We need a six-legged walking robot, sold as a kit, for schools and training centres. They build it once, run it in class for years and pay for every repair themselves. So a burnt-out drive or a bent leg has to be changed at a school bench with hand tools, without solder or glue, and spares should come from any hobby dealer. Reckon on 150 kits a year. I want parts and our own work to stay under 700 euros a kit.

It works indoors, in the dry, on tables and floors. It should walk forwards, sideways and turn on the spot without dragging its feet, and cross a 2 m table in 30 seconds. It carries 0.2 kg: a small computer board and a sensor head. The boards plug onto 2.54 mm pins. The head sits at the very front with a clear view, on a 20 mm disc with a 9 mm centring boss and four M2 holes on a 14.5 mm circle. Total mass below 3 kg, so that a pupil can lift it with one hand. Parked, it must fit a shelf space of 500 x 450 mm, 200 mm high. The schools have chargers for 6 V nickel-metal-hydride packs with XT30 plugs (15 A, 30 A peak). We want 0.4 hours of walking on a charge, at about 48 W. Pupils will block the legs, and that mustn't burn anything. No sharp edges on the body where they hold it.

We have a small workshop with mills, a lathe, printers and an assembly bench. Outside we can get castings, mouldings in plastic and rubber, sheet work, bent tube, springs, circuit boards, plating and anodising, and the usual catalogue parts.

**Design reasoning**

## How many joints a leg needs

Walking without dragging settles the number of drives. With only a swing and a lift joint, a planted foot runs on an arc about the hip. At 91 mm from the hip and 28 mm of travel each way, it would slide 91 - √(91² - 28²) = 4.4 mm at each end. Twelve drives would be cheaper, but the feet would scrub. A third joint, the knee, lets each foot follow a straight line, so there are 18 drives.

Two metres in 30 s is 67 mm/s. A 56 mm stride in 0.72 s gives 78 mm/s. The hip then swings 34 degrees per stride, 48 degrees/s.

## What one foot carries

Robot and payload weigh 2.9 kg, or 28.4 N. Three feet stand at a time, two on one side and one on the other. The lone middle foot is 148 mm from the centreline and the pair 116 mm, so it carries 116/264 of the weight, 12.5 N. I size parts for 15 N.

In the walking stance that foot is at most 44 mm beyond the lift axis: 12.5 N x 44 mm = 0.55 N·m. The knee sees 12.5 N x 32 mm = 0.40 N·m. The swing axis is upright and lifts no weight.

A standard-size servo with metal gears gives 1.27 N·m stalled at 6 V, about half of that for long (0.64 N·m), and 430 degrees/s. A servo of 0.6 N·m stall would give only 0.3 N·m for long and fail. All 18 are alike, so a school keeps one spare.

## A long body with a free nose

A round body with evenly spaced hips would also fit the shelf, but its front legs would point 30 degrees from the nose or less, against 45 here, and crowd the head's view. I choose a long body, with corner hips at 100 mm fore and aft and 40 mm to the side, and middle hips at 57 mm. The nose, 150 mm ahead of the middle, carries the disc pattern for the sensor head and a bearing seat below it.

For 0.4 h at 48 W the pack needs 19.2 Wh, or 3.2 Ah at 6 V. Five sub-C cells give 3.7 Ah and measure 115 x 23 x 45 mm. The middle hip holders swing to within 18 mm of the centreline. Lying flat, the pack would reach 22.5 mm and be hit; on edge it reaches 11.5 mm. It stands between the frames on a plate that comes off from below.

The controller board, 199 x 87 mm, stands 15 mm above the upper plate, with the gamepad receiver beneath it.

## Holding every joint at both ends

A walking leg pushes up 95 mm from its hip axis: 12.5 N x 95 mm = 1.2 N·m of tilt. On a servo's short output shaft alone, that would load its small bearings hard. So each joint runs between two plates 60 mm apart. The servo's disc is screwed to one, and a 4 x 10 x 4 mm flanged ball bearing sits in the other. Over the roughly 50 mm from the servo's output bearing to this one, the tilt becomes 24 N.

The bearing's inner ring slides on a greased pin with 0.02 mm of play. Nothing is pressed through a servo during assembly, and the servo alone locates the joint along its axis. The pin is pressed into the holder from the servo's side until its head stops, so it can't fall out. With 5.7 mm of grip, the hip pin loads the plastic to about 8 MPa at its edge.

## Two servos in one hip holder

The lift axis lies 50 mm outside the hip axis. Laid level and inward, the lift servo's cradle would end 12 mm from the hip axis, inside the lower plate's 15 mm lobe. Tilted 43 degrees, it passes above the plate and joins the hip servo's frame through a solid wedge.

Each servo's flanges lie on flat seats, where two 4.2 mm spigots stand in their 4.4 mm holes. They line the shaft up with the pin and take the torque: 1.27 N·m over 50 mm is 25 N each. At the hips the tapping screws only clamp; at the knees they also carry load into the shin plate.

Moulding the three kinds of holder would need three tools. At an assumed 5,000 euros each, that adds 100 euros to every kit of the first year. I mill them from acetal, which suits 450 left, 450 right and 900 knee holders a year and holds the pin and spigots in line. The shapes follow from that: open U frames, flat faces, straight drilled holes.

## Plates from one sheet

All six kinds of plate are 2 mm aluminium 5052, laser-cut and anodised, with no press tool. The twelve thigh plates weigh about 150 g; in steel of the same thickness they would add some 290 g and use up the mass limit. Strength is ample: a stalled servo bends a thigh plate to about 6 MPa at the disc's hole. If the foot is blocked in the walking stance, a stalled swing servo bends it sideways to at most 14 N x 75 mm / 11 mm³ = 95 MPa, and 5052-H32 yields at 160 MPa.

Bearing seats are reamed to 9.99 mm for a light press. The two body plates are chamfered 0.3 mm round outline and windows; the smaller plates are tumbled. A rubber cap, moulded to grip the shin's tip, is the foot.

## Blocked legs, and the leads

Eighteen stalled servos would draw 18 x 2.5 = 45 A, above the plug's 30 A peak. The controller measures the pack's current, starts the servos one by one and switches the legs off at 25 A, or after 2 s above 15 A. Each leg has a resettable fuse, and a 20 A blade fuse on the pack covers a short circuit.

The three leads of a leg run as one bundle, tied to a body post or to a rib of the upper plate, so no pull reaches the plugs. From the last tie the knee lead hangs free in a bight that opens as the thigh drops.

## Building it and changing a servo

Pins and servos go into the holders first. The hip blocks plug into discs under the upper plate, then the lower plate slides onto six pins and six screws close the frame. Thighs and shins, the board and the battery follow.

For a lift or knee servo, three screws free the drive plate and four more release the servo. Its plug passes through the holder's lead opening, and the leg's four cable ties are cut and renewed; a middle leg has one of them under the board. A swing servo is harder: the battery, the tie on its leads, the lower plate with its six nuts and the leg's ties come off, and at the front hips the board too. The buyer must say whether schools can manage that.

## Check against the brief

- **Mass below 3 kg:** not shown: about 2.7 kg, or 2.9 kg loaded, without the board's components; a full kit must be weighed.
- **Shelf 500 x 450 x 200 mm:** met as posed, about 420 x 390 x 175 mm; the spread of unpowered legs must be measured.
- **Payload 0.2 kg:** met in the walking stance, 0.55 against 0.64 N·m.
- **2 m in 30 s:** 26 s by calculation; to be tested.
- **No dragging:** met for straight walking, where the solved strides keep the planted feet's distances within 0.4 mm. Sideways, a full stride would ask up to 15.5 N x 64 mm = 0.99 N·m of a middle knee, so the controller must keep those strides to 20 mm: 13.6 N x 43 mm = 0.58 N·m, at a slow 28 mm/s. Sideways walking and turning aren't in the model yet; their other torques must be worked out, then both tested.
- **0.4 h:** 22.2 Wh / 48 W = 0.46 h; to be tested.
- **Sensor head, 2.54 mm boards, XT30:** met: 9.2 mm and 2.2 mm holes in the disc's pattern, 2.54 mm pins, 8 A walking against 15 A.
- **Hand-tool repair, dealer spares:** met for the drives, though slow at the hips, and for bent leg plates; a vice presses their bearings in. Liquid thread lock is glue, and every repair would want it fresh, so the machine screws and the spacers' studs come with a dry nylon patch instead. A new lead is cut and crimped, or tied up long. A dealer's usual 300 mm lead needs an extension at the knees, which take up to 375 mm. Dealer spares are missed for plates, holders, headed pins, rubber feet, the controller board and these patched screws and spacers, which come from us. A question to the buyer: is that acceptable if we keep them in stock?
- **Blocked legs:** missed for a single drive. One stalled servo draws 2.5 A, which its leg's 4 A fuse lets through, so it can overheat. Each servo's way on the board must get its own electronic fuse, which cuts a lasting stall without the program; its current and delay must come from stall tests, and 18 of them add to the uncosted board. The model that follows doesn't have these fuses, and they hold up its release. For pack and plug it depends on the controller's program; to be tested.
- **Edges:** met on the body plates, by their 0.3 mm chamfer.
- **150 a year:** not shown. It takes no mould but the foot's, and a few jigs, but the hours to mill 1,800 holders must be worked out.
- **700 euros:** not costed; parts, board and milling must be before release. One sheet thickness and one servo type serve it.
- **Years in class:** not shown; gears, leads and the pins' grip in creeping acetal need an endurance test.

Weak spots: parked, the feet stand so wide that a lone one would ask about 12 N x 94 mm = 1.1 N·m, near stall. The robot must first rise on six feet and draw them in two at a time, which asks an estimated 0.65 N·m for half a second. Some joint angles collide when combined, so the controller stops the front thighs at 92 degrees, the rear at 98, and the middle at 100 unless the knee is folded. A leg curled fully under the body touches the lower plate; the controller must get a limit for that too. Without power the legs sag, so a stop drops the body on any hand below; that force must be worked out. The gamepad switches the legs off, and pulling the plug cuts everything, but a finger caught in a leg can't wait for either. So a red stop button, 12 mm across and 20 mm high, stands near the tail of the controller board, clear of the legs. It latches. One contact opens the line that holds the six legs' switches on, which cuts all 18 drives without the program. The other keeps the controller in reset, so that after release the legs start only from the gamepad.

design.py (build123d, millimetres) builds the pieces and their assembly, and ends with product, the parts list, where each made piece names the folder of its shop programs. Its other words: bodies: what moves as one, the first standing still; joins: how the copies of a body hold; joints: a tree, each at 0 in the pose drawn; cables: drawn only; order: each copy with the way it comes from, and how far; show: about six seconds of the product at work; yearly: how many are made in a year; spec: the ratings, loads, sizes and flows of such a product; drives: what moves each axis; tools: tool points with their payload; balances: it walks, flies, swims or balances. Part 1 of 2:

FILE: design.py
"""Six-legged walking robot kit: two aluminium frames, six legs of three servos each, and a controller board.

The nose points to -x. A leg is measured outward (u), toward the nose (w) and up from its lift axis (z).
A servo is measured from its shaft along its length (s), and across it (t).
"""

import math
from collections import defaultdict

from build123d import *


# ---------------------------------------------------------------- sizes

SHEET = 2  # all plates
SPAN = 60  # between the body plates, and between the thigh plates
COXA = 50  # hip axis to lift axis
FEMUR = 75  # lift axis to knee
LIFT_Z = 45.5  # lift axes above the floor, standing
LOWER_Z = LIFT_Z + 1  # undersides of the body plates and the board
UPPER_Z = LOWER_Z + SHEET + SPAN
BOARD_SPACER = 15
BOARD_Z = UPPER_Z + SHEET + BOARD_SPACER

# Legs: the hip's place, its heading at home, and how it stands: swung from home, thigh above level
CORNER_X, CORNER_Y, MIDDLE_Y = 100, 40, 57
LEGS = {
    "left front": (-CORNER_X, -CORNER_Y, 225, -2.5, 58.5),
    "left middle": (0, -MIDDLE_Y, 270, -2.5, 57),
    "left rear": (CORNER_X, -CORNER_Y, 315, 2, 59),
    "right front": (-CORNER_X, CORNER_Y, 135, -6, 61),
    "right middle": (0, MIDDLE_Y, 90, 6.5, 66),
    "right rear": (CORNER_X, CORNER_Y, 45, 1, 58),
}
SWING_RANGE, LIFT_RANGE, KNEE_RANGE = (-30, 30), (-75, 105), (-53, 90)  # from home: thigh level, shin square to it
# The lift discs sit one spline tooth upward, so that the servo's 180 degrees cover the thigh's range

# Clearance holes
M2_HOLE, M3_HOLE, M4_HOLE = 2.2, 3.2, 4.5

# Standard-size servo; heights are from the underside of its flanges
SERVO_L, SERVO_W, SERVO_R = 40.3, 20, 1.5
SERVO_MID = SERVO_L / 2 - 10  # the shaft lies 10 from one end
SERVO_DEEP, SERVO_TOP, SERVO_SHOULDER, SERVO_BOSS = 27, 11, 7, 13
FLANGE_L, FLANGE_W, FLANGE_T, FLANGE_HOLE = 53.6, 18.6, 3, 4.4
FLANGE_PITCH = (49, 10)
FLANGE_HOLES = [(SERVO_MID + i * FLANGE_PITCH[0] / 2, j * FLANGE_PITCH[1] / 2) for i in (-1, 1) for j in (-1, 1)]
RIB_W, RIB_H, RIB_L = 1.4, 1.4, 4.5
SHELL_TOP, SHELL_H, SHELL_WALL = -2, 21, 1  # the aluminium middle of the case
LEAD_Z, GROMMET = -24.8, (2, 5, 2.6)  # where the lead leaves the case; its rubber grommet's length, width and height
SPLINE_D, SPLINE_ROOT, SPLINE_TEETH, SPLINE_FROM, SPLINE_TO = 5.9, 5.4, 25, 14, 17.5  # 25-tooth servo spline
JOURNAL_D, JOURNAL_FROM = 6, 4
STALL_TORQUE, RUNNING_TORQUE, SERVO_SPEED = 1.27, 0.64, 430  # N m and degrees a second, at 6 V; it bears half its stall torque for long

# Servo disc, and what it drives
DISC_D, DISC_T, DISC_FACE, DISC_HUB, DISC_BOSS, DISC_WEB = 20, 2, 20, 8, 9, 1.5
DISC_CIRCLE, DISC_PILOT = 14.5, 9.2

# Counter bearing MF104 and its pin
BEARING_BORE, BEARING_D, BEARING_W, BEARING_FLANGE_D, BEARING_FLANGE_T, BEARING_RING = 4, 10, 4, 11.6, 0.8, 6
BALL_D, BALL_CIRCLE, BALL_Z, RACE_PLAY = 1.6, 6.8, BEARING_FLANGE_T - BEARING_W / 2, 0.05  # the balls run in a deep groove, and so keep the inner ring in
BEARING_SEAT = 9.99  # a light press; the flange lies inside, so the bearing is captive
COUNTER_FACE = DISC_FACE - SPAN  # inner face of the plate that holds it
PIN_L, PIN_TAPER, PIN_HEAD_D, PIN_HEAD_H = 12, 0.5, 6, 1
# The bearing floats: its inner ring slides onto the greased pin without force, so nothing is pressed through the servo, which locates the joint along its axis
PIN_PLAY = 0.02  # an f7 shank, 0.010 to 0.022 under the bore's size
# The pin is pressed through the holder's base from the servo's side, until its head stops on the floor, so it can't drop out.
PIN_HOLE = 3.85
KNEE_PINS = (0, 2 * SERVO_MID)  # the pin goes in the hole toward the slot

# Holders
HOLDER_DEEP, HOLDER_WALL, HOLDER_BASE, HOLDER_GAP = 38, 7, 6, 41
GAP_FROM, GAP_TO = SERVO_MID - HOLDER_GAP / 2, SERVO_MID + HOLDER_GAP / 2
HOLDER_FROM, HOLDER_TO = GAP_FROM - HOLDER_WALL, GAP_TO + HOLDER_WALL
FLOOR_Z = HOLDER_BASE - HOLDER_DEEP  # of the servo's room
SLOT_L, SLOT_W, SLOT_Z = 22, 9, -20  # for the servo's lead
FLANGE_SCREW_L, KNEE_SCREW_L = 10, 13  # both go over two diameters into the plastic; the knee's also passes the shin plate
PILOT_D, PILOT_DEEP = 2.3, 9  # for these tapping screws
GROOVE_W, GROOVE_DEEP, GROOVE_L = 7, 3.8, 20  # under the flange: lead and grommet slide down it as the servo goes in
SPIGOT_D, SPIGOT_H = FLANGE_HOLE - 0.2, 2  # two stand in the flange's holes: they line the shaft up with the pin and bear the torque
SPIGOTS = (FLANGE_HOLES[0], FLANGE_HOLES[-1])  # corner to corner; 25 N each at stall, 5 MPa at their roots
SPIGOT_BORE, SPIGOT_RELIEF, DRILL_POINT = 3, 0.5, 140  # the screw passes freely through a spigot, and its thread begins this far below the seat
PLAIN_PILOTS = [hole for hole in FLANGE_HOLES if hole not in SPIGOTS]
LEAD_IN, GAP_LEAD_IN = 0.3, 0.5  # on each spigot, pilot and pin hole, and at the mouth of the servo's room
SEAT_W = 12  # the lift and knee servos' flanges, from the leg's middle plane
HIP_SEAT = UPPER_Z - DISC_FACE - LIFT_Z  # the hip servo's flanges, above the lift axis
LIFT_TILT = 43  # the lift servo slopes down and outward
LEAD_HOLE_D, LEAD_HOLE_S, LEAD_HOLE_DEEP = 10, 42, 28.8  # for the hip servo's lead

# Thigh plates
THIGH_W, THIGH_R = 26, 100  # width, and radius of the middle line
THIGH_BOW = THIGH_R - math.sqrt(THIGH_R**2 - (FEMUR / 2) ** 2)
THIGH_DISC_TURN = -22

# Shin plate: knee to tip 117
SHIN_HEAD, SHIN_HEAD_R = (-9, 4.5), 15
SHIN_BACK, SHIN_BELLY, SHIN_HEEL = (32, 20.7), (70, 1.9), (33, -10)
SHIN_TIP, SHIN_TIP_R = (114.5, 9.5), 2.2
SHIN_PLAY = 0.3  # round the servo and its ribs
SHIN_W = SEAT_W + FLANGE_T + SHEET / 2  # shin plate and foot lie this far toward the nose from the leg's middle plane
CAP_TURN, CAP_FROM, CAP_TO, CAP_MOUTH, CAP_END, CAP_R = -6, -8, 6, (8.8, 4), (6.4, 6.2), 2.8
CAP_GRIP = 0.4  # the rubber is stretched this much over the tip

# Body plates. Their edge runs round these circles (x, y, radius; negative where it is hollow), from nose to tail
LOBE_R, NOSE_X = 15, -150
PIVOTS = [leg[:2] for leg in LEGS.values()] + [(NOSE_X, 0)]  # the nose is ready for a pan servo
BODY_EDGE = [(NOSE_X, 0, LOBE_R), (-154, 51.5, -36), (-CORNER_X, CORNER_Y, LOBE_R), (-81, 70, -20), (-29, 75, -18.5), (0, MIDDLE_Y, LOBE_R),
             (29, 75, -18.5), (81, 69.5, -20), (CORNER_X, CORNER_Y, LOBE_R), (142, 33, -26), (109, 0, 20)]
END_WINDOW = [(73, 12, 4), (88, 28, 2), (100, 24, 14), (107.5, 27, 1.5), (110, 17, 20), (121, 0, 12)]  # corners and their radii
RIB_HALF, UPPER_SPINE, LOWER_SPINE = 5, 18, 27
EDGE_BREAK = 0.3  # round the outline, the windows and the discs' pilot holes, on both faces, where hands and leads meet them
POSTS = [(-124, 0), (124, 0), (-55, -48.5), (-55, 48.5), (65.5, -46.5), (65.5, 46.5)]
SPACER_AF, SPACER_L, STUD_L = 5.5, SPAN / 2, 6

# Battery: five sub-C cells standing in a row, on a plate that comes off from below
CELL_D, CELL_H, CELLS = 23, 45, 5
HATCH = (120, 30)
BATTERY_PLATE, BATTERY_SCREW_X = (146, 44), 66.5
BUSH_D, BUSH_H, BUSH_HOLE = 9.5, 3.8, 7  # rivet bushes give its two screws a thread in steel
STRAP_W, STRAP_T = 20, 1.2
STRAP_SLOT = (STRAP_W + 2, 2.4)
FUSE_X, FUSE_HOLDER, FUSE_LEAD_Y, FUSE_SUNK = 36, (18, 14, 9), -3.5, 3  # in the plus lead, lying on the pack
FUSE_HEAD, FUSE_BLADE = (10.9, 8.8, 3.8), (2.8, 7.5, 0.8)  # mini blade fuse, ISO 8820-3 type F

# Main board; places on it are from its own middle
BOARD_X, BOARD_SIZE, BOARD_T, BOARD_R = -19, (199, 87), 2, 5
BOARD_HOLES = [(i * 95, j * 38) for i in (-1, 1) for j in (-1, 1)]
SHIELD_HOLES = [(-75.7, 24.2), (-17.9, 23.9), (-17.9, -25)]  # for a user board
PITCH, PIN_SIDE, HEADER_BASE, HEADER_PIN, LONG_PIN = 2.54, 0.64, 2.5, 8.5, 16.5
SERVO_HEADERS = {f"{side} {leg}": (x, y) for side, y in (("left", -37.3), ("right", 37.3)) for leg, x in (("front", -17.5), ("middle", 15.3), ("rear", 41.8))}
GAMEPAD_HEADER, USER_HEADER = (26.7, -28.7), (-29.7, 37.3)
ROWS = {  # for the user boards: the strip and its middle
    "power pins": ("Long pin strip 8", -61.7, 24.1), "power sockets": ("Socket strip 8", -61.7, 28.2),
    "analogue pins": ("Long pin strip 6", -41.4, 24.1), "analogue sockets": ("Socket strip 6", -41.4, 28.2),
    "high pins": ("Long pin strip 10", -68.1, -24.1), "high sockets": ("Socket strip 10", -68.1, -28.2),
    "low pins": ("Long pin strip 8", -43.9, -24.1), "low sockets": ("Socket strip 8", -43.9, -28.2),
    "module right inner": ("Socket strip 15", -59.1, 11.7), "module right outer": ("Socket strip 15", -59.1, 15.4),
    "module left inner": ("Socket strip 15", -59.1, -11), "module left outer": ("Socket strip 15", -59.1, -14.7),
    "computer": ("Pin strip 13", -61.9, -37.8),
}
PLUG_H, PLUG_GRIP = 14.5, 0.04  # contacts and sleeves are this much tighter than their pins
POWER_AT, POWER_PITCH, POWER_SIZE, POWER_SOCKET_H, POWER_PLUG_H = (91.7, -1), 5, (5.2, 10.2), 9, 6.5  # XT30
POWER_HOLE, CUP_H, SLEEVE_D, SLEEVE_BORE, SLEEVE_L = 2.7, 3, 4.7, 3.8, 12
I2C_SOCKETS, I2C_PITCH, I2C_SIZE = [(x, y) for x in (-6.2, 2.4) for y in (-31, 31)], 2, (5, 10, 8.1)  # Grove
SPEAKER_AT, SPEAKER_FRAME, SPEAKER_H, SPEAKER_CONE = (20, 1.2), 40, 13, 31
SPEAKER_LEGS = [(18.5, way * 17) for way in (-1, 1)]  # two at its tail corners
SPEAKER_TERMINALS = [(-SPEAKER_FRAME / 2, way * 2.2) for way in (-1, 1)]
TERMINAL_W, TERMINAL_T, TERMINAL_FOOT = 2, 0.4, 2.6
SELECT_HEADER, JUMPER_H = (56.9, -2.6), 8.5  # its jumper gives the infrared receiver to the controller or to a user board
STOP_AT, STOP_SWITCH, STOP_D, STOP_H = (75, 22), (8.5, 8.5, 8), 12, 20  # the stop button: higher than the plugs, and clear of the legs
RECEIVER_X, RECEIVER_SIZE, TAPE_SIZE = 31, (42, 32, 10), (36, 24, 1)
RECEIVER_PORT = (14, 4, 4)

# Supply, in volts and amperes
VOLTS, STALL_AMPS = 6, 2.5  # one servo
TRIP_AMPS = 25  # the controller switches the legs off here, under the 30 A peak of pack and plug
LEG_AMPS, USER_AMPS, TAP_AMPS = 4, 2.6, 1.1  # what the branches' resettable fuses hold
GUEST_AMPS, SENSOR_AMPS = 1.1, 0.5  # and those behind the converters: for the user boards, and for sensors and taps

# Wires
WIRE_D, WIRE_PITCH, POWER_WIRE_D = 1.3, 1.35, 3.6
TIE_BORE, TIE_W, TIE_T, TIE_HEAD = 4.9, 2.5, 0.9, 4  # drawn a little into the leads
SPACER_TIE = (SPACER_AF + POWER_WIRE_D, 13)  # its loop, aslant round a board spacer and the battery's leads
TIE_SLANT = 45  # of a tie round a post and the leads that cross it
# One more tie makes each leg's bundle fast to the frame, so that no pull reaches its plugs
BUNDLE_AT_POST, POST_TIE_Z = (SPACER_AF + TIE_BORE) / 2, UPPER_Z - 7  # a corner leg's lies against a post, out of the way of the hip
BUNDLE_ON_RIB, RIB_TIE_Y = (RIB_HALF - TIE_BORE / 2, SHEET + TIE_BORE / 2), 31  # a middle leg's lies on the upper plate's rib, under the board

ON_BASE = (Align.CENTER, Align.CENTER, Align.MIN)
UNDER_TOP = (Align.CENTER, Align.CENTER, Align.MAX)


# ---------------------------------------------------------------- outlines


def polar(length, angle):
    return Vector(length, 0).rotate(Axis.Z, angle)


def belt(circles):
    """A face whose edge runs clockwise round the circles, straight from one to the next."""
    ends = []
    for (x0, y0, r0), (x1, y1, r1) in zip(circles, circles[1:] + circles[:1]):
        out = polar(1, math.degrees(math.atan2(y1 - y0, x1 - x0) + math.acos((r0 - r1) / math.hypot(x1 - x0, y1 - y0))))
        ends.append((Vector(x0, y0) + out * r0, Vector(x1, y1) + out * r1))
    with BuildSketch(mode=Mode.PRIVATE) as sketch:
        with BuildLine():
            for (a, b), (c, _) in zip(ends, ends[1:] + ends[:1]):
                Line(a, b)
                TangentArc(b, c, tangent=b - a)
        make_face()
    return sketch.sketch


def window(corners):
    """A face through the corners (x, y, radius), each rounded."""
    with BuildSketch(mode=Mode.PRIVATE) as sketch:
        with BuildLine():
            Polyline([corner[:2] for corner in corners], close=True)
        make_face()
        for x, y, radius in corners:
            fillet(sketch.vertices().sort_by_distance((x, y, 0))[0], radius)
    return sketch.sketch


def body_outline(spine):
    """The frame that both body plates share: lobes for hips and nose, six windows and the holes for the posts."""
    rail = [(RIB_HALF, spine, 3), (RIB_HALF, 42, 6), (13, 49.6, 3)]
    front = [(-x, y, r) for x, y, r in rail + [(78, 40.5, 6), (86, 34, 3), (52 + spine, spine, 4)]]
    rear = rail + [(62, 42.7, 4), (62, spine, 4)]
    end = END_WINDOW + [(x, -y, r) for x, y, r in END_WINDOW[-2::-1]]
    with BuildSketch(mode=Mode.PRIVATE) as sketch:
        add(belt(BODY_EDGE + [(x, -y, r) for x, y, r in BODY_EDGE[-2:0:-1]]))
        for way in (1, -1):
            add(window([(way * x, y, r) for x, y, r in end]), mode=Mode.SUBTRACT)
            add(window([(x, way * y, r) for x, y, r in front]), mode=Mode.SUBTRACT)
            add(window([(x, way * y, r) for x, y, r in rear]), mode=Mode.SUBTRACT)
        with Locations(POSTS):
            Circle(M3_HOLE / 2, mode=Mode.SUBTRACT)
    return sketch.sketch


def thigh_outline():
    """A bowed link, its pivots on the x axis, with the hole for its post."""
    with BuildSketch(mode=Mode.PRIVATE) as sketch:
        with BuildLine() as middle:
            ThreePointArc((-FEMUR / 2, 0), (0, -THIGH_BOW), (FEMUR / 2, 0))
        SlotArc(middle.wire(), THIGH_W)
        with Locations((0, -THIGH_BOW)):
            Circle(M3_HOLE / 2, mode=Mode.SUBTRACT)
    return sketch.sketch


def shin_outline():
    """The tapered shin, knee at the origin; it reaches round the servo from the outer side."""
    head, tip = Vector(SHIN_HEAD), Vector(SHIN_TIP)
    crown, chin = head + polar(SHIN_HEAD_R, 95), head + polar(SHIN_HEAD_R, 270)
    toe = [tip + polar(SHIN_TIP_R, angle) for angle in (80, 0, -88)]
    with BuildSketch(mode=Mode.PRIVATE) as sketch:
        with BuildLine():
            ThreePointArc(chin, head + polar(SHIN_HEAD_R, 180), crown)
            ThreePointArc(crown, SHIN_BACK, toe[0])
            ThreePointArc(toe)
            ThreePointArc(toe[2], SHIN_BELLY, SHIN_HEEL)
            Polyline(SHIN_HEEL, (0, SHIN_HEEL[1]), chin)
        make_face()
        with Locations((SERVO_MID, SERVO_W / 2 + SHIN_PLAY)):
            Rectangle(HOLDER_GAP, 2 * SERVO_W, align=(Align.CENTER, Align.MAX), mode=Mode.SUBTRACT)
        fillet([v for v in sketch.vertices() if abs(abs(v.X - SERVO_MID) - HOLDER_GAP / 2) < 0.01], 1)
        with Locations((SERVO_MID, 0)):
            SlotOverall(SERVO_L + 2 * RIB_L + RIB_W + 2 * SHIN_PLAY, RIB_W + 2 * SHIN_PLAY, mode=Mode.SUBTRACT)
    return sketch.sketch


def spline_outline():
    with BuildSketch(mode=Mode.PRIVATE) as sketch:
        Polygon([polar((SPLINE_ROOT if k % 2 else SPLINE_D) / 2, k * 180 / SPLINE_TEETH) for k in range(2 * SPLINE_TEETH)], align=None)
    return sketch.sketch


# ---------------------------------------------------------------- plates, cut from sheet


def cut_edges(part):
    """A plate's edges on both faces, but for those of its holes for screws and bushes."""
    wires = [wire for face in part.faces().filter_by(Plane.XY) for wire in face.wires()]
    return [edge for wire in wires if wire.length > math.pi * (BUSH_HOLE + 1) for edge in wire.edges()]


def make_upper_plate():
    with BuildPart() as part:
        with BuildSketch():
            add(body_outline(UPPER_SPINE))
            with Locations(PIVOTS):
                Circle(DISC_PILOT / 2, mode=Mode.SUBTRACT)
                with PolarLocations(DISC_CIRCLE / 2, 4):
                    Circle(M2_HOLE / 2, mode=Mode.SUBTRACT)
            with Locations([(BOARD_X + x, y) for x, y in BOARD_HOLES]):
                Circle(M3_HOLE / 2, mode=Mode.SUBTRACT)
        extrude(amount=SHEET)
        chamfer(cut_edges(part), EDGE_BREAK)
    return part.part


def make_lower_plate():
    with BuildPart() as part:
        with BuildSketch():
            add(body_outline(LOWER_SPINE))
            RectangleRounded(*HATCH, 3, mode=Mode.SUBTRACT)  # the battery passes through
            with GridLocations(2 * BATTERY_SCREW_X, 0, 2, 1):
                Circle(BUSH_HOLE / 2, mode=Mode.SUBTRACT)
        extrude(amount=SHEET)
        chamfer(cut_edges(part), EDGE_BREAK)
        with Locations([(x, y, SHEET) for x, y in PIVOTS]):
            CounterSinkHole(BEARING_SEAT / 2, BEARING_SEAT / 2 + LEAD_IN, counter_sink_angle=90)
    return part.part


def make_battery_plate():
    with BuildPart() as part:
        with BuildSketch():
            RectangleRounded(*BATTERY_PLATE, 12)
            with GridLocations(2 * BATTERY_SCREW_X, 0, 2, 1):
                Circle(M4_HOLE / 2, mode=Mode.SUBTRACT)
            with GridLocations(0, CELL_D + STRAP_SLOT[1], 1, 2):
                SlotOverall(*STRAP_SLOT, mode=Mode.SUBTRACT)
        extrude(amount=SHEET)
    return part.part


def make_thigh_drive_plate():
    with BuildPart() as part:
        with BuildSketch():
            add(thigh_outline())
            with GridLocations(FEMUR, 0, 2, 1):
                Circle(DISC_PILOT / 2, mode=Mode.SUBTRACT)
                with PolarLocations(DISC_CIRCLE / 2, 4, THIGH_DISC_TURN):
                    Circle(M2_HOLE / 2, mode=Mode.SUBTRACT)
        extrude(amount=SHEET / 2, both=True)
    return part.part


def make_thigh_bearing_plate():
    with BuildPart() as part:
        with BuildSketch():
            add(thigh_outline())
        extrude(amount=SHEET / 2, both=True)
        with Locations((0, 0, SHEET / 2)):
            with GridLocations(FEMUR, 0, 2, 1):
                CounterSinkHole(BEARING_SEAT / 2, BEARING_SEAT / 2 + LEAD_IN, counter_sink_angle=90)
    return part.part


def make_shin_plate():
    with BuildPart() as part:
        with BuildSketch():
            add(shin_outline())
            with Locations(FLANGE_HOLES):
                Circle(M3_HOLE / 2, mode=Mode.SUBTRACT)
        extrude(amount=SHEET / 2, both=True)
    return part.part


# ---------------------------------------------------------------- holders, milled from acetal

# The servos' seats in a left hip holder: x outward, -y toward the nose, the origin where the hip axis is level with the lift axis
HIP_PLANE = Plane((0, 0, HIP_SEAT), x_dir=(-1, 0, 0), z_dir=(0, 0, 1))
LIFT_PLANE = Plane((COXA, -SEAT_W, 0), x_dir=Vector(-1, 0, 0).rotate(Axis.Y, LIFT_TILT), z_dir=(0, -1, 0))
LEAD_HOLE_PLANE = Plane(LIFT_PLANE.from_local_coords((LEAD_HOLE_S, -SERVO_W / 2, -SEAT_W)), z_dir=-LIFT_PLANE.y_dir)


def spigot():
    with BuildPart(mode=Mode.PRIVATE) as part:
        Cylinder(SPIGOT_D / 2, SPIGOT_H, align=ON_BASE)
        chamfer(part.edges().sort_by(Axis.Z)[-1], LEAD_IN)
    return part.part


def servo_room():
    """What a holder leaves free for its servo: the gap with its lead-in, and the groove for the lead."""
    with BuildPart(mode=Mode.PRIVATE) as part:
        with BuildSketch(Plane.XZ):
            with Locations((SERVO_MID, 0)):
                Rectangle(HOLDER_GAP, -FLOOR_Z, align=(Align.CENTER, Align.MAX))
                Trapezoid(HOLDER_GAP + 2 * GAP_LEAD_IN, GAP_LEAD_IN, 45, rotation=180, align=(Align.CENTER, Align.MIN))
        extrude(amount=SERVO_W / 2, both=True)
        with BuildSketch():
            with Locations((GAP_FROM, 0)):
                SlotOverall(2 * GROOVE_DEEP, GROOVE_W)
        extrude(amount=-GROOVE_L)
    return part.part


def seat_features(seat, pins):
    """In the holder that is being built: one servo's room, spigots and pilots, and the counter pin's hole in line with its shaft."""
    add(seat.location * servo_room(), mode=Mode.SUBTRACT)
    with Locations([seat.location * Pos(s, t) for s, t in SPIGOTS]):
        add(spigot())
    with Locations([seat.location * Pos(s, t, -SPIGOT_RELIEF) for s, t in SPIGOTS]):
        Cylinder(SPIGOT_BORE / 2, SPIGOT_RELIEF + SPIGOT_H, align=ON_BASE, mode=Mode.SUBTRACT)
        CounterSinkHole(PILOT_D / 2, SPIGOT_BORE / 2, PILOT_DEEP - SPIGOT_RELIEF, DRILL_POINT)
    with Locations([seat.location * Pos(s, t) for s, t in PLAIN_PILOTS]):
        CounterSinkHole(PILOT_D / 2, PILOT_D / 2 + LEAD_IN, PILOT_DEEP, 90)
    with Locations([seat.location * Pos(s, 0, FLOOR_Z) for s in pins]):
        CounterSinkHole(PIN_HOLE / 2, PIN_HOLE / 2 + LEAD_IN, HOLDER_BASE, 90)


def cradle(pins):
    """A U that holds one servo by its flanges, with a slot for the lead."""
    with BuildPart(mode=Mode.PRIVATE) as part:
        with Locations((SERVO_MID, 0, 0)):
            Box(HOLDER_TO - HOLDER_FROM, SERVO_W, HOLDER_DEEP, align=UNDER_TOP)
        with BuildSketch(Plane.YZ.offset(HOLDER_FROM)):
            with Locations((0, SLOT_Z)):
                SlotOverall(SLOT_L, SLOT_W, rotation=90)
        extrude(amount=HOLDER_WALL, mode=Mode.SUBTRACT)
        seat_features(Plane.XY, pins)
    return part.part


def make_knee_holder():
    return cradle(KNEE_PINS)


def hip_corners(top=HIP_SEAT):
    """Side view (u, z) of the hip servo's frame, with the wedge that joins it to the lift servo's cradle."""
    foot = HIP_SEAT - HOLDER_DEEP
    slope = math.tan(math.radians(LIFT_TILT))
    ridge = LIFT_PLANE.from_local_coords((GAP_TO, -SERVO_W / 2, 0))
    return [(-HOLDER_TO, top), (ridge.X - (top - ridge.Z) / slope, top), (ridge.X, ridge.Z), (ridge.X - (ridge.Z - foot) * slope, foot), (-HOLDER_TO, foot)]


def make_hip_holder_left():
    with BuildPart() as part:
        with BuildSketch(Plane.XZ):
            Polygon(hip_corners(), align=None)
        extrude(amount=SERVO_W / 2, both=True)
        seat_features(HIP_PLANE, pins=(0,))
        add(LIFT_PLANE.location * cradle(pins=(0,)))
        with Locations([LIFT_PLANE.location * Pos(s, t) for s, t in FLANGE_HOLES if s > GAP_TO]):  # these two pilots run on into the wedge
            Cylinder(PILOT_D / 2, PILOT_DEEP, align=UNDER_TOP, mode=Mode.SUBTRACT)
        with BuildSketch(LEAD_HOLE_PLANE):
            Circle(LEAD_HOLE_D / 2)
        extrude(amount=-LEAD_HOLE_DEEP, mode=Mode.SUBTRACT)
    return part.part


def make_hip_holder_right():
    with BuildPart() as part:
        add(make_hip_holder_left())
        mirror(about=Plane.XZ, mode=Mode.REPLACE)
    return part.part


# ---------------------------------------------------------------- foot cap, moulded in rubber

CAP_PLACE = Pos(*SHIN_TIP) * Rot(0, 0, CAP_TURN)
TOE = (CAP_PLACE * Pos(CAP_TO - CAP_END[0] / 2, 0)).position  # the middle of its round end, on the shin


def cap_body():
    """Flat at its mouth, round at the ground."""
    with BuildPart(mode=Mode.PRIVATE) as part:
        for x, (wide, thick) in ((CAP_FROM, CAP_MOUTH), (CAP_TO, CAP_END)):
            with BuildSketch(Plane.YZ.offset(x)):
                RectangleRounded(wide, thick, 0.48 * thick)
        loft()
        fillet(part.faces().sort_by(Axis.X)[-1].edges(), CAP_R)
    return part.part


def cap_room():
    """The shin's tip, a little thinner, so that the rubber grips it."""
    with BuildPart(mode=Mode.PRIVATE) as part:
        with BuildSketch():
            add(CAP_PLACE.inverse() * shin_outline())
            Rectangle(-4 * CAP_FROM, SERVO_W, mode=Mode.INTERSECT)
            offset(amount=-CAP_GRIP / 2)
        extrude(amount=(SHEET - CAP_GRIP) / 2, both=True)
    return part.part


def make_foot_cap():
    with BuildPart() as part:
        add(cap_body())
        add(cap_room(), mode=Mode.SUBTRACT)
    return part.part


# ---------------------------------------------------------------- main board, bare


def make_main_board():
    with BuildPart() as part:
        with BuildSketch():
            RectangleRounded(*BOARD_SIZE, BOARD_R)
            with Locations(BOARD_HOLES + SHIELD_HOLES):
                Circle(M3_HOLE / 2, mode=Mode.SUBTRACT)
            with Locations(POWER_AT):
                with GridLocations(0, POWER_PITCH, 1, 2):
                    Circle(POWER_HOLE / 2, mode=Mode.SUBTRACT)
        extrude(amount=BOARD_T)
    return part.part


# ---------------------------------------------------------------- bought: the servo and its disc


def make_servo_shell():
    with BuildPart() as part:
        with BuildSketch(Plane.XY.offset(SHELL_TOP)):
            with Locations((SERVO_MID, 0)):
                RectangleRounded(SERVO_L, SERVO_W, SERVO_R)
                Rectangle(SERVO_L - 2 * SHELL_WALL, SERVO_W - 2 * SHELL_WALL, mode=Mode.SUBTRACT)
        extrude(amount=-SHELL_H)
    return part.part


def make_servo_case():
    near, far = SERVO_MID - SERVO_L / 2, SERVO_MID + SERVO_L / 2
    with BuildPart() as part:
        with BuildSketch(Plane.XY.offset(-SERVO_DEEP)):
            with Locations((SERVO_MID, 0)):
                RectangleRounded(SERVO_L, SERVO_W, SERVO_R)
        extrude(amount=SERVO_DEEP + SERVO_TOP)
        # the gear cover falls away beside and behind its raised middle
        with BuildSketch(Plane.XZ):
            Polygon((SERVO_MID, SERVO_TOP), (far, SERVO_SHOULDER), (far, SERVO_TOP), align=None)
            Polygon((near, SERVO_TOP), (near, SERVO_TOP - 2), (near + 2, SERVO_TOP), align=None)
        extrude(amount=SERVO_W / 2, both=True, mode=Mode.SUBTRACT)
        with BuildSketch(Plane.XZ):
            Polygon((SERVO_MID, SERVO_TOP), (SERVO_MID, SERVO_SHOULDER), (far - 3.5, SERVO_SHOULDER), (far - 5.5, SERVO_TOP), align=None)
        extrude(amount=SERVO_W / 2 - 2.5, both=True)
        with Locations((far - 12, 0, SERVO_TOP)):
            with GridLocations(0, 4, 1, 3):
                Box(10, 1.5, 0.3, align=UNDER_TOP, mode=Mode.SUBTRACT)  # flutes
        with Locations((0, 0, SERVO_TOP)):
            Cone(7.5, 5.5, SERVO_BOSS - SERVO_TOP, align=ON_BASE)
        # flanges with open holes, and a rib on each
        with BuildSketch():
            with Locations((SERVO_MID, 0)):
                RectangleRounded(FLANGE_L, FLANGE_W, 1)
                with GridLocations(FLANGE_L, FLANGE_PITCH[1], 2, 2):
                    Rectangle(FLANGE_HOLE, 2.6, mode=Mode.SUBTRACT)
            with Locations(FLANGE_HOLES):
                Circle(FLANGE_HOLE / 2, mode=Mode.SUBTRACT)
        extrude(amount=FLANGE_T)
        with Locations((SERVO_MID, 0, FLANGE_T)):
            Box(SERVO_L + 2 * RIB_L, RIB_W, RIB_H, align=ON_BASE)
        # the heads of the four case screws lie in the bottom's corners
        with Locations((SERVO_MID, 0, -SERVO_DEEP)):
            with GridLocations(SERVO_L - 4.4, SERVO_W - 4.4, 2, 2):
                Box(4.4, 4.4, 1.6, align=ON_BASE, mode=Mode.SUBTRACT)
                Cylinder(1.7, 1.6, align=ON_BASE)
        with Locations((near, 0, LEAD_Z)):
            Box(*GROMMET, align=(Align.MAX, Align.CENTER, Align.CENTER))
        with Locations((0, 0, JOURNAL_FROM)):
            Cylinder(JOURNAL_D / 2 + 0.02, SERVO_BOSS, align=ON_BASE, mode=Mode.SUBTRACT)
        add(make_servo_shell(), mode=Mode.SUBTRACT)
    return part.part


def make_servo_output():
    with BuildPart() as part:
        with Locations((0, 0, JOURNAL_FROM)):
            Cylinder(JOURNAL_D / 2, SPLINE_FROM - JOURNAL_FROM, align=ON_BASE)
        with BuildSketch(Plane.XY.offset(SPLINE_FROM)):
            add(spline_outline())
        extrude(amount=SPLINE_TO - SPLINE_FROM)
        with Locations((0, 0, SPLINE_TO)):
            Cylinder(3 / 2, STUD_L, align=UNDER_TOP, mode=Mode.SUBTRACT)  # tapped M3
    return part.part


def make_servo_disc():
    with BuildPart() as part:
        with Locations((0, 0, DISC_FACE)):
            Cylinder(DISC_D / 2, DISC_T, align=UNDER_TOP)
            Cylinder(DISC_HUB / 2, DISC_FACE - SPLINE_FROM - 0.5, align=UNDER_TOP)
            Cylinder(DISC_BOSS / 2, 1, align=ON_BASE)  # centres the plate
        with BuildSketch(Plane.XY.offset(SPLINE_FROM)):
            add(spline_outline())
        extrude(amount=SPLINE_TO - SPLINE_FROM, mode=Mode.SUBTRACT)
        with Locations((0, 0, DISC_FACE + 1)):
            CounterBoreHole(M3_HOLE / 2, 3.3, DISC_FACE + 1 - SPLINE_TO - DISC_WEB)
        with Locations((0, 0, DISC_FACE)):
            with PolarLocations(DISC_CIRCLE / 2, 4):
                Hole(M2_HOLE / 2)
    return part.part


# ---------------------------------------------------------------- bought: bearings and fasteners


def make_bearing_outer_ring():
    """The flange's bearing face is z = 0."""
    with BuildPart() as part:
        Cylinder(BEARING_FLANGE_D / 2, BEARING_FLANGE_T, align=ON_BASE)
        Cylinder(BEARING_D / 2, BEARING_W - BEARING_FLANGE_T, align=UNDER_TOP)
        chamfer(part.edges().sort_by(Axis.Z)[0], 0.2)
        Cylinder(BEARING_RING / 2 + RACE_PLAY, 2 * BEARING_W, mode=Mode.SUBTRACT)
        with Locations((0, 0, BALL_Z)):
            Torus(BALL_CIRCLE / 2, BALL_D / 2)
        for z in (BEARING_FLANGE_T, BEARING_FLANGE_T - BEARING_W):  # the shields lie below the faces
            with Locations((0, 0, z)):
                Cylinder(BEARING_D / 2 - 0.9, 0.5, mode=Mode.SUBTRACT)
    return part.part


def make_bearing_inner_ring():
    with BuildPart() as part:
        with BuildSketch(Plane.XY.offset(BEARING_FLANGE_T)):
            Circle(BEARING_RING / 2)
            Circle(BEARING_BORE / 2, mode=Mode.SUBTRACT)
        extrude(amount=-BEARING_W)
        with Locations((0, 0, BALL_Z)):
            Torus(BALL_CIRCLE / 2, BALL_D / 2 + RACE_PLAY, mode=Mode.SUBTRACT)  # raceway
    return part.part


def make_dowel_pin():
    """Its head bears on z = 0."""
    with BuildPart() as part:
        Cylinder(PIN_HEAD_D / 2, PIN_HEAD_H, align=ON_BASE)
        chamfer(part.edges().sort_by(Axis.Z)[-1], PIN_TAPER)
        Cylinder((BEARING_BORE - PIN_PLAY) / 2, PIN_L, align=UNDER_TOP)
        chamfer(part.edges().sort_by(Axis.Z)[0], PIN_TAPER)
    return part.part


def make_rivet_bush():
    """Its serrated shank fills the sheet below z = 0."""
    with BuildPart() as part:
        Cylinder(BUSH_D / 2, BUSH_H, align=ON_BASE)
        Cylinder(BUSH_HOLE / 2 + 0.02, SHEET, align=UNDER_TOP)
        Hole(4 / 2)  # tapped M4
    return part.part


def socket_screw(d, length, head_d, key):
    with BuildPart() as part:
        Cylinder(head_d / 2, d, align=ON_BASE)
        chamfer(part.edges().sort_by(Axis.Z)[-1], d / 12)
        Cylinder(d / 2, length, align=UNDER_TOP)
        chamfer(part.edges().sort_by(Axis.Z)[0], d / 9)
        with BuildSketch(Plane.XY.offset(d)):
            RegularPolygon(key / 2, 6, major_radius=False)
        extrude(amount=-0.55 * d, mode=Mode.SUBTRACT)
    return part.part


def pan_screw(d, length, head_d, head_h, collar_d=0, point=0.35):
    with BuildPart() as part:
        Cylinder(head_d / 2, head_h, align=ON_BASE)
        fillet(part.edges().sort_by(Axis.Z)[-1], 0.55 * head_h)
        if collar_d:
            Cylinder(collar_d / 2, 0.6, align=ON_BASE)
        Cylinder(d / 2, length, align=UNDER_TOP)
        chamfer(part.edges().sort_by(Axis.Z)[0], point)
        with BuildSketch(Plane.XY.offset(head_h)):
            Rectangle(0.95 * d, 0.25 * d)
            Rectangle(0.25 * d, 0.95 * d)
        extrude(amount=-0.55 * head_h, mode=Mode.SUBTRACT)
    return part.part


def nut(d, flats, height):
    with BuildPart() as part:
        with BuildSketch():
            RegularPolygon(flats / 2, 6, major_radius=False)
            Circle(d / 2, mode=Mode.SUBTRACT)
        extrude(amount=height)
    return part.part


def spacer(length):
    """Hexagon spacer M3: tapped at the top, a stud below z = 0."""
    with BuildPart() as part:
        with BuildSketch():
            RegularPolygon(SPACER_AF / 2, 6, major_radius=False)
        extrude(amount=length)
        Cylinder(3 / 2, STUD_L, align=UNDER_TOP)
        chamfer(part.edges().sort_by(Axis.Z)[0], 0.3)
        with Locations((0, 0, length)):
            Hole(3 / 2, STUD_L + 1.5)
    return part.part


def make_post_spacer():
    return spacer(SPACER_L)


def make_board_spacer():
    return spacer(BOARD_SPACER)


def make_flange_screw():
    return pan_screw(2.9, FLANGE_SCREW_L, 5.8, 2.4, collar_d=7, point=0.9)


def make_knee_screw():
    return pan_screw(2.9, KNEE_SCREW_L, 5.8, 2.4, collar_d=7, point=0.9)


def make_shaft_screw():
    return pan_screw(3, 6, 5.6, 2.4)


def make_battery_screw():
    return pan_screw(4, 6, 8, 3.1)


def make_post_screw():
    return socket_screw(3, 6, 5.5, 2.5)


def make_disc_screw():
    return socket_screw(2, 8, 3.8, 1.5)


def make_post_nut():
    return nut(3, 5.5, 2.4)


def make_disc_nut():
    return nut(2, 4, 1.6)


# ---------------------------------------------------------------- bought: battery, receiver, connectors


def make_battery():
    with BuildPart() as part:
        with BuildSketch():
            with GridLocations(CELL_D, 0, CELLS, 1):
                Circle(CELL_D / 2)
            Rectangle((CELLS - 1) * CELL_D, CELL_D - 4)  # the sleeve bridges the cells
        extrude(amount=CELL_H)
    return part.part


def make_battery_strap():
    with BuildPart() as part:
        with BuildSketch(Plane.YZ):
            with Locations((0, (CELL_H - SHEET) / 2)):
                RectangleRounded(CELL_D + 2 * STRAP_T, CELL_H + SHEET + 2 * STRAP_T, STRAP_T)
                Rectangle(CELL_D, CELL_H + SHEET, mode=Mode.SUBTRACT)
        extrude(amount=STRAP_W / 2, both=True)
    return part.part


def fuse_shape(play=0):
    """A mini blade fuse as it sits in its holder, head toward +y; its room has play round the head and pinches the blades."""
    with BuildPart(mode=Mode.PRIVATE) as part:
        with Locations((0, FUSE_HOLDER[1] / 2 - FUSE_SUNK, FUSE_HOLDER[2] / 2)):
            Box(*(size + play for size in FUSE_HEAD), align=(Align.CENTER, Align.MIN, Align.CENTER))
            with GridLocations(FUSE_HEAD[0] - FUSE_BLADE[0], 0, 2, 1):
                Box(FUSE_BLADE[0], FUSE_BLADE[1] + play, FUSE_BLADE[2] - PLUG_GRIP * bool(play), align=(Align.CENTER, Align.MAX, Align.CENTER))
    return part.part


def make_fuse():
    return fuse_shape()


def make_fuse_holder():
    with BuildPart() as part:
        Box(*FUSE_HOLDER, align=ON_BASE)
        fillet(part.edges().filter_by(Axis.Y), 1.5)
        add(fuse_shape(play=0.4), mode=Mode.SUBTRACT)
    return part.part


def make_tape_pad():
    with BuildPart() as part:
        Box(*TAPE_SIZE, align=ON_BASE)
    return part.part


def make_receiver():
    with BuildPart() as part:
        Box(*RECEIVER_SIZE, align=ON_BASE)
        fillet(part.edges().filter_by(Axis.Z), 3)
        with Locations((0, -RECEIVER_SIZE[1] / 2, RECEIVER_SIZE[2] / 2)):
            Box(*RECEIVER_PORT, align=(Align.CENTER, Align.MAX, Align.CENTER))  # the ribbon's plug
    return part.part


def pin_header(columns, rows, high=HEADER_PIN):
    with BuildPart() as part:
        Box(columns * PITCH, rows * PITCH, HEADER_BASE, align=ON_BASE)
        with GridLocations(PITCH, PITCH, columns, rows):
            Box(PIN_SIDE, PIN_SIDE, high, align=ON_BASE)
    return part.part


def make_servo_header():
    return pin_header(4, 3)


def make_nine_pin_header():
    return pin_header(3, 3)


def make_select_header():
    return pin_header(1, 3)


def make_jumper():
    with BuildPart() as part:
        Box(PITCH - 0.1, 2 * PITCH, JUMPER_H, align=ON_BASE)
        with GridLocations(0, PITCH, 1, 2):
            Box(PIN_SIDE - PLUG_GRIP, PIN_SIDE - PLUG_GRIP, HEADER_PIN - HEADER_BASE + 0.5, align=ON_BASE, mode=Mode.SUBTRACT)
    return part.part


def make_stop_button():
    with BuildPart() as part:
        Box(*STOP_SWITCH, align=ON_BASE)
        Cylinder(2, STOP_H - 4, align=ON_BASE)
        with Locations((0, 0, STOP_H)):
            Cylinder(STOP_D / 2, 8, align=UNDER_TOP)  # cap
        fillet(part.edges().sort_by(Axis.Z)[-1], 1.5)
    return part.part


def make_long_pin_strip_6():
    return pin_header(6, 1, LONG_PIN)


def make_long_pin_strip_8():
    return pin_header(8, 1, LONG_PIN)


def make_long_pin_strip_10():
    return pin_header(10, 1, LONG_PIN)


def make_i2c_socket():
    wide, long, high = I2C_SIZE
    with BuildPart() as part:
        Box(wide, long, high, align=ON_BASE)
        with Locations((0, 0, 2)):
            Box(wide - 1.2, long - 1.2, high, align=ON_BASE, mode=Mode.SUBTRACT)
            with Locations((-wide / 2, 0)):
                with GridLocations(0, 5, 1, 2):
                    Box(2, 1, high, align=ON_BASE, mode=Mode.SUBTRACT)  # keys
        with GridLocations(0, I2C_PITCH, 1, 4):
            Box(0.5, 0.5, high - 2, align=ON_BASE)
    return part.part


def make_cable_tie():
    with BuildPart() as part:
        Cylinder(TIE_BORE / 2 + TIE_T, TIE_W)
        with Locations((TIE_BORE / 2, 0)):
            Box(TIE_HEAD, TIE_HEAD, TIE_HEAD, align=(Align.MIN, Align.CENTER, Align.CENTER))
        Cylinder(TIE_BORE / 2, TIE_HEAD, mode=Mode.SUBTRACT)
    return part.part


def make_spacer_tie():
    wide, long = SPACER_TIE
    with BuildPart() as part:
        with BuildSketch():
            RectangleRounded(wide + 2 * TIE_T, long + 2 * TIE_T, 2 + TIE_T)
            RectangleRounded(wide, long, 2, mode=Mode.SUBTRACT)
        extrude(amount=TIE_W / 2, both=True)
        with Locations((wide / 2, 0)):
            Box(TIE_HEAD, TIE_HEAD, TIE_HEAD, align=(Align.MIN, Align.CENTER, Align.CENTER))
    return part.part


def drawn_tie(circles, head):
    """A tie drawn tight round these circles (x, y, radius), with its head at a place."""
    with BuildPart() as part:
        with BuildSketch():
            add(belt([(x, y, r + TIE_T) for x, y, r in circles]))
        extrude(amount=TIE_W / 2, both=True)
        with Locations(head):
            Box(TIE_HEAD, TIE_HEAD, TIE_HEAD)
        with BuildSketch():
            add(belt(circles))
        extrude(amount=TIE_HEAD, both=True, mode=Mode.SUBTRACT)
    return part.part


def make_post_tie():
    """The post's axis passes through the origin, and the bundle lies toward +x."""
    half = [(0.5 - SPACER_AF / 2, 3.6, 0.5), (0, 5.4, 0.5), (BUNDLE_AT_POST, 2.2, TIE_BORE / 2)]
    return drawn_tie(half + [(x, -y, r) for x, y, r in half[::-1]], (-(SPACER_AF + TIE_HEAD) / 2, 0))


def make_rib_tie():
    """The rib's underside is y = 0."""
    r, (x, y) = 0.1, BUNDLE_ON_RIB
    return drawn_tie([(r - RIB_HALF, r, r), (r - RIB_HALF, SHEET, r), (x, y, TIE_BORE / 2), (RIB_HALF - r, r, r)], (x, y + (TIE_BORE + TIE_HEAD) / 2))


def make_shrink_sleeve():
    with BuildPart() as part:
        with BuildSketch():
            Circle(SLEEVE_D / 2)
            Circle(SLEEVE_BORE / 2, mode=Mode.SUBTRACT)
        extrude(amount=SLEEVE_L)
    return part.part


def make_servo_plug():
    """Three ways; its bevelled side is the key."""
    with BuildPart() as part:
        Box(PITCH - 0.1, 3 * PITCH, PLUG_H, align=ON_BASE)
        chamfer(part.edges().filter_by(Axis.Z).group_by(Axis.X)[-1], 0.5)
        with GridLocations(0, PITCH, 1, 3):
            Box(PIN_SIDE - PLUG_GRIP, PIN_SIDE - PLUG_GRIP, HEADER_PIN - HEADER_BASE + 0.5, align=ON_BASE, mode=Mode.SUBTRACT)
    return part.part


def power_outline(less=0):
    """XT30: square at the plus end, bevelled at the minus end."""
    with BuildSketch(mode=Mode.PRIVATE) as sketch:
        Rectangle(POWER_SIZE[0] - less, POWER_SIZE[1] - less)
        chamfer(sketch.vertices().group_by(Axis.Y)[-1], 1.4 - 0.3 * less)
    return sketch.sketch


def make_power_socket():
    with BuildPart() as part:
        extrude(power_outline(), POWER_SOCKET_H)
        extrude(power_outline(-0.6), 0.8)  # its foot
        extrude(Pos(0, 0, POWER_SOCKET_H) * power_outline(1.4), -5, mode=Mode.SUBTRACT)
        with GridLocations(0, POWER_PITCH, 1, 2):
            Cylinder(1, POWER_SOCKET_H - 0.5, align=ON_BASE)
    return part.part


def make_power_plug():
    with BuildPart() as part:
        extrude(power_outline(), POWER_PLUG_H)
        with GridLocations(POWER_SIZE[0], 0, 2, 1):
            with Locations([(0, -0.7, z) for z in (2, 3.5, 5)]):
                Box(0.6, 6, 0.7, mode=Mode.SUBTRACT)  # grip
        extrude(power_outline(1.4), -4.8)
        with GridLocations(0, POWER_PITCH, 1, 2):
            Cylinder(1 - PLUG_GRIP / 2, 5, align=UNDER_TOP, mode=Mode.SUBTRACT)
            with Locations((0, 0, POWER_PLUG_H)):  # solder cups
                Cylinder((SLEEVE_BORE + PLUG_GRIP) / 2, CUP_H, align=ON_BASE)
                Cylinder(POWER_WIRE_D / 2 - 0.3, CUP_H, align=ON_BASE, mode=Mode.SUBTRACT)
    return part.part


def make_speaker_frame():
    with BuildPart() as part:
        with BuildSketch(Plane.XY.offset(SPEAKER_H)):
            RectangleRounded(SPEAKER_FRAME, SPEAKER_FRAME, 2)
        extrude(amount=-2)
        with Locations((0, 0, SPEAKER_H)):
            Cylinder(SPEAKER_FRAME / 2 - 1, 0.8, align=ON_BASE)
            Cone(10, SPEAKER_CONE / 2 + 2, 6, align=UNDER_TOP)
            Cylinder(9, SPEAKER_H - 3.5, align=UNDER_TOP)  # magnet
        with Locations(SPEAKER_LEGS):
            Box(2, 3, SPEAKER_H - 2, align=ON_BASE)  # soldered legs
        with Locations((0, 0, SPEAKER_H - 1.5)):
            Cylinder(SPEAKER_CONE / 2, 3, align=ON_BASE, mode=Mode.SUBTRACT)
    return part.part


def make_speaker_terminal():
    """A strip from the frame's side, x = 0, down to its foot on the board."""
    with BuildPart() as part:
        Box(TERMINAL_T, TERMINAL_W, SPEAKER_H - 1, align=(Align.MAX, Align.CENTER, Align.MIN))
        Box(TERMINAL_FOOT, TERMINAL_W, TERMINAL_T, align=(Align.MAX, Align.CENTER, Align.MIN))
    return part.part


def make_speaker_cone():
    rim = SPEAKER_CONE / 2
    with BuildPart() as part:
        with BuildSketch(Plane.XZ):
            with Locations((0, SPEAKER_H - 1.5)):
                Polygon((0, 0), (rim, 0), (rim, 1.7), (rim - 1.5, 2.1), (rim - 3, 1.6), (7.5, 0.7), (7, 1.2), (6.5, 0.5), (4.5, 0.6), (4, 1.3), (3.5, 1), (2, 1.5), (0, 1.6), align=None)
        revolve(axis=Axis.Z)
    return part.part


# ---------------------------------------------------------------- how it goes together

PLACES = defaultdict(list)  # piece: the places of its copies
BODIES = defaultdict(list)  # body: its copies
JOINS, JOINTS, DRIVES = [], [], []
UPPER_SPACERS = {}  # a body post's place: the copy that is its upper half
FLIP = Rot(180, 0, 0)
UP, DOWN = Vector(0, 0, 1), Vector(0, 0, -1)


def lay(piece, body, place):
    """Adds one copy of a piece to a body, and gives its name."""
    PLACES[piece].append(place)
    BODIES[body].append(f"{piece}-{len(PLACES[piece])}")
    return BODIES[body][-1]


def put(copies, way=None, travel=20):
    """A step of the order of assembly."""
    step = {"put": [copies] if isinstance(copies, str) else list(copies)}
    return step if way is None else {**step, "from": tuple(way), "travel": travel}


def group(name, steps, way, travel):
    """What is built aside first, and then brought in as one."""
    return [{"group": name, "steps": steps}, put("@" + name, way, travel)]

def fit_joint(name, seat, disc_turn, holder, carrier, driven, clamped=0):
    """One joint: a servo screwed to its holder, the disc that it turns, and the bearing opposite. Gives their steps by name."""
    out, disc = Plane(seat).z_dir, seat * Rot(0, 0, disc_turn)
    servo = [lay("Servo case", carrier, seat), lay("Servo shell", carrier, seat), lay("Servo output", driven, disc)]
    screws = [lay("Knee screw" if clamped else "Flange screw", carrier, seat * Pos(s, t, FLANGE_T + clamped)) for s, t in FLANGE_HOLES]
    horn = lay("Servo disc", driven, disc)
    bolts = [disc * Pos(0, way * DISC_CIRCLE / 2, DISC_FACE) for way in (-1, 1)]
    bolted = [lay("Disc screw", driven, place * Pos(0, 0, SHEET)) for place in bolts]
    nuts = [lay("Disc nut", driven, place * Pos(0, 0, -DISC_T) * FLIP) for place in bolts]
    centre = lay("Shaft screw", driven, disc * Pos(0, 0, SPLINE_TO + DISC_WEB))
    counter = seat * Pos(0, 0, COUNTER_FACE)
    rings = [lay("Bearing outer ring", driven, counter), lay("Bearing inner ring", carrier, counter)]
    pin = lay("Dowel pin", carrier, seat * Pos(0, 0, FLOOR_Z))
    JOINS.append([pin, holder, "press"])
    DRIVES.append({"joint": name, "by": [servo[0], servo[2]], "rated": RUNNING_TORQUE, "peak": STALL_TORQUE, "speed": SERVO_SPEED, "brake": False})
    return {"servo": put(servo, out, 40),  # its lead is threaded through the slot or hole first
            "screws": put(screws, out), "disc": [put(horn, -out), put(bolted, out), put(nuts, -out)],
            "centre": put(centre, out), "bearing": put(rings, out), "pin": put(pin, out, 50), "ring": rings[0]}


def fit_post(body, foot):
    """Two spacers end to end, a nut under the plate that they stand on, and a screw through the other plate."""
    out = Plane(foot).z_dir
    first, second = (lay("Post spacer", body, foot * Pos(0, 0, z)) for z in (0, SPACER_L))
    under = lay("Post nut", body, foot * Pos(0, 0, -SHEET) * FLIP)
    screw = lay("Post screw", body, foot * Pos(0, 0, SPAN + SHEET))
    return [put(first, out), put(under, -out), put(second, out)], put(screw, out)


def shin_angle(lift):
    """The knee servo's angle to the level at which the foot stands on the floor."""
    drop = LIFT_Z + FEMUR * math.sin(math.radians(lift)) - CAP_END[0] / 2 - 0.2
    return -math.degrees(math.asin(drop / TOE.length) + math.atan2(TOE.Y, TOE.X))


def leg_frames(leg):
    """Hip: x outward and z up. Thigh and shin: x along the link and y on its upper side. hand is 1 on the left, -1 on the right."""
    x, y, home, swing, lift = LEGS[leg]
    hip = Pos(x, y, LIFT_Z) * Rot(0, 0, home + swing)
    thigh = hip * Pos(COXA, 0, 0) * Rot(90, 0, 0) * Rot(0, 0, lift)
    shin = thigh * Pos(FEMUR, 0, 0) * Rot(0, 0, shin_angle(lift) - lift)
    return hip, thigh, shin, 1 if y < 0 else -1


def servo_seat(hand):
    """From a thigh's or shin's frame to its servo's: the shaft points to the nose."""
    return Pos(0, 0, hand * SEAT_W) * (Pos() if hand > 0 else FLIP)


def fit_leg(leg):
    """Lays one leg and its three joints. Gives the hip joint's steps, the hip block's, and those of the rest of the leg."""
    _, _, home, swing, lift = LEGS[leg]
    hip, thigh, shin, hand = leg_frames(leg)
    coxa, femur, tibia = f"{leg} hip block", f"{leg} thigh", f"{leg} shin"
    nose = Plane(thigh).z_dir * hand
    seat = servo_seat(hand)
    slant = math.degrees(math.atan2(SHIN_TIP[1], SHIN_TIP[0]))
    knee = 90 + shin_angle(lift) + slant - lift

    holder = lay(f"Hip holder {leg.split()[0]}", coxa, hip)
    cradle_copy = lay("Knee holder", tibia, shin * seat)
    blade = shin * Pos(0, 0, hand * SHIN_W)
    shin_plate, cap = lay("Shin plate", tibia, blade), lay("Foot cap", tibia, blade * CAP_PLACE)
    middle = thigh * Pos(FEMUR / 2, 0, 0)
    drive_plate = lay("Thigh drive plate", femur, middle * Pos(0, 0, hand * (SEAT_W + DISC_FACE + SHEET / 2)) * Rot(0, 90 - 90 * hand, 0))
    bearing_plate = lay("Thigh bearing plate", femur, middle * Pos(0, 0, hand * (SEAT_W + COUNTER_FACE - SHEET / 2)) * Rot(0, 90 - 90 * hand, 0))
    post, post_screw = fit_post(femur, middle * Pos(0, -THIGH_BOW) * seat * Pos(0, 0, COUNTER_FACE))

    a = fit_joint(f"{leg} swing", hip * HIP_PLANE.location, -home - swing, holder, coxa, "body")
    across = 45 * (1 - hand)  # the right lift discs are bolted through the other pair of holes
    b = fit_joint(f"{leg} lift", thigh * Rot(0, 0, 180 - LIFT_TILT - lift) * seat, THIGH_DISC_TURN + across + hand * (lift + LIFT_TILT), holder, coxa, femur)
    c = fit_joint(f"{leg} knee", shin * seat, THIGH_DISC_TURN + hand * (lift - shin_angle(lift)), cradle_copy, tibia, femur, clamped=SHEET)
    JOINS.extend([[cap, shin_plate, "press"], [a["ring"], "Lower plate-1", "press"], [b["ring"], bearing_plate, "press"], [c["ring"], bearing_plate, "press"]])
    for axis, on, moves, frame, limits, now in (("swing", "body", coxa, hip, SWING_RANGE, swing), ("lift", coxa, femur, thigh, LIFT_RANGE, lift), ("knee", femur, tibia, shin, KNEE_RANGE, knee)):
        JOINTS.append({"name": f"{leg} {axis}", "type": "hinge", "on": on, "moves": moves, "at": tuple(frame.position), "axis": tuple(Plane(frame).z_dir),
                       "range": [round(limit - now, 1) for limit in limits]})

    block = group(coxa, [put(holder), a["pin"], b["pin"], a["servo"], a["screws"], b["servo"], b["screws"]], DOWN, 70) + [a["centre"]]
    rest = [*group(f"{leg} drive plate", [put(drive_plate), *b["disc"], *c["disc"]], nose, 15), b["centre"],
            *group(tibia, [put(cradle_copy), c["pin"], c["servo"], put(shin_plate, nose), c["screws"], put(cap, Plane(blade * CAP_PLACE).x_dir)], -nose, 30), c["centre"],
            *group(f"{leg} bearing plate", [put(bearing_plate), b["bearing"], c["bearing"], *post], -nose, 62), post_screw]
    return a, block, rest


def on_board(x, y, z=0):
    return Pos(BOARD_X + x, y, BOARD_Z + BOARD_T + z)


def fit_board():
    """The board with the parts that are soldered to it, and the plugs on those. Gives the steps of both."""
    board = lay("Main board", "body", Pos(BOARD_X, 0, BOARD_Z))
    steps, plugs = [put(board)], []
    parts = [("Servo header", at, (-0.5, 0.5, 1.5)) for at in SERVO_HEADERS.values()]  # with the ways that carry a plug
    parts += [("Nine-pin header", GAMEPAD_HEADER, (-1, 0, 1)), ("Nine-pin header", USER_HEADER, ()), ("Stop button", STOP_AT, ())]
    parts += [(piece, (x, y), ()) for piece, x, y in ROWS.values() if piece.startswith("Long")] + [("I2C socket", at, ()) for at in I2C_SOCKETS]
    for piece, (x, y), columns in parts:
        header = lay(piece, "body", on_board(x, y))
        steps.append(put(header, UP))
        JOINS.append([header, board, "solder"])
        for column in columns:
            plugs.append(lay("Servo plug", "body", on_board(x + column * PITCH, y, HEADER_BASE)))
            JOINS.append([plugs[-1], header, "press"])  # spring contacts, here and in the battery plug
    select = lay("Select header", "body", on_board(*SELECT_HEADER))
    plugs.append(lay("Jumper", "body", on_board(*SELECT_HEADER, HEADER_BASE) * Pos(0, PITCH / 2)))
    JOINS.extend([[select, board, "solder"], [plugs[-1], select, "press"]])
    socket = lay("Power socket", "body", on_board(*POWER_AT))
    plugs.append(lay("Power plug", "body", on_board(*POWER_AT, POWER_SOCKET_H)))
    speaker = [lay(piece, "body", on_board(*SPEAKER_AT)) for piece in ("Speaker frame", "Speaker cone")]
    JOINS.extend([[socket, board, "solder"], [plugs[-1], socket, "press"], [speaker[0], board, "solder"], [*speaker, "glue"]])
    terminals = [lay("Speaker terminal", "body", on_board(*SPEAKER_AT) * Pos(x, y)) for x, y in SPEAKER_TERMINALS]
    JOINS.extend([terminal, board, "solder"] for terminal in terminals)
    return steps + [put(select, UP), put(socket, UP), put(speaker + terminals, UP)], [put(plug, UP) for plug in plugs]
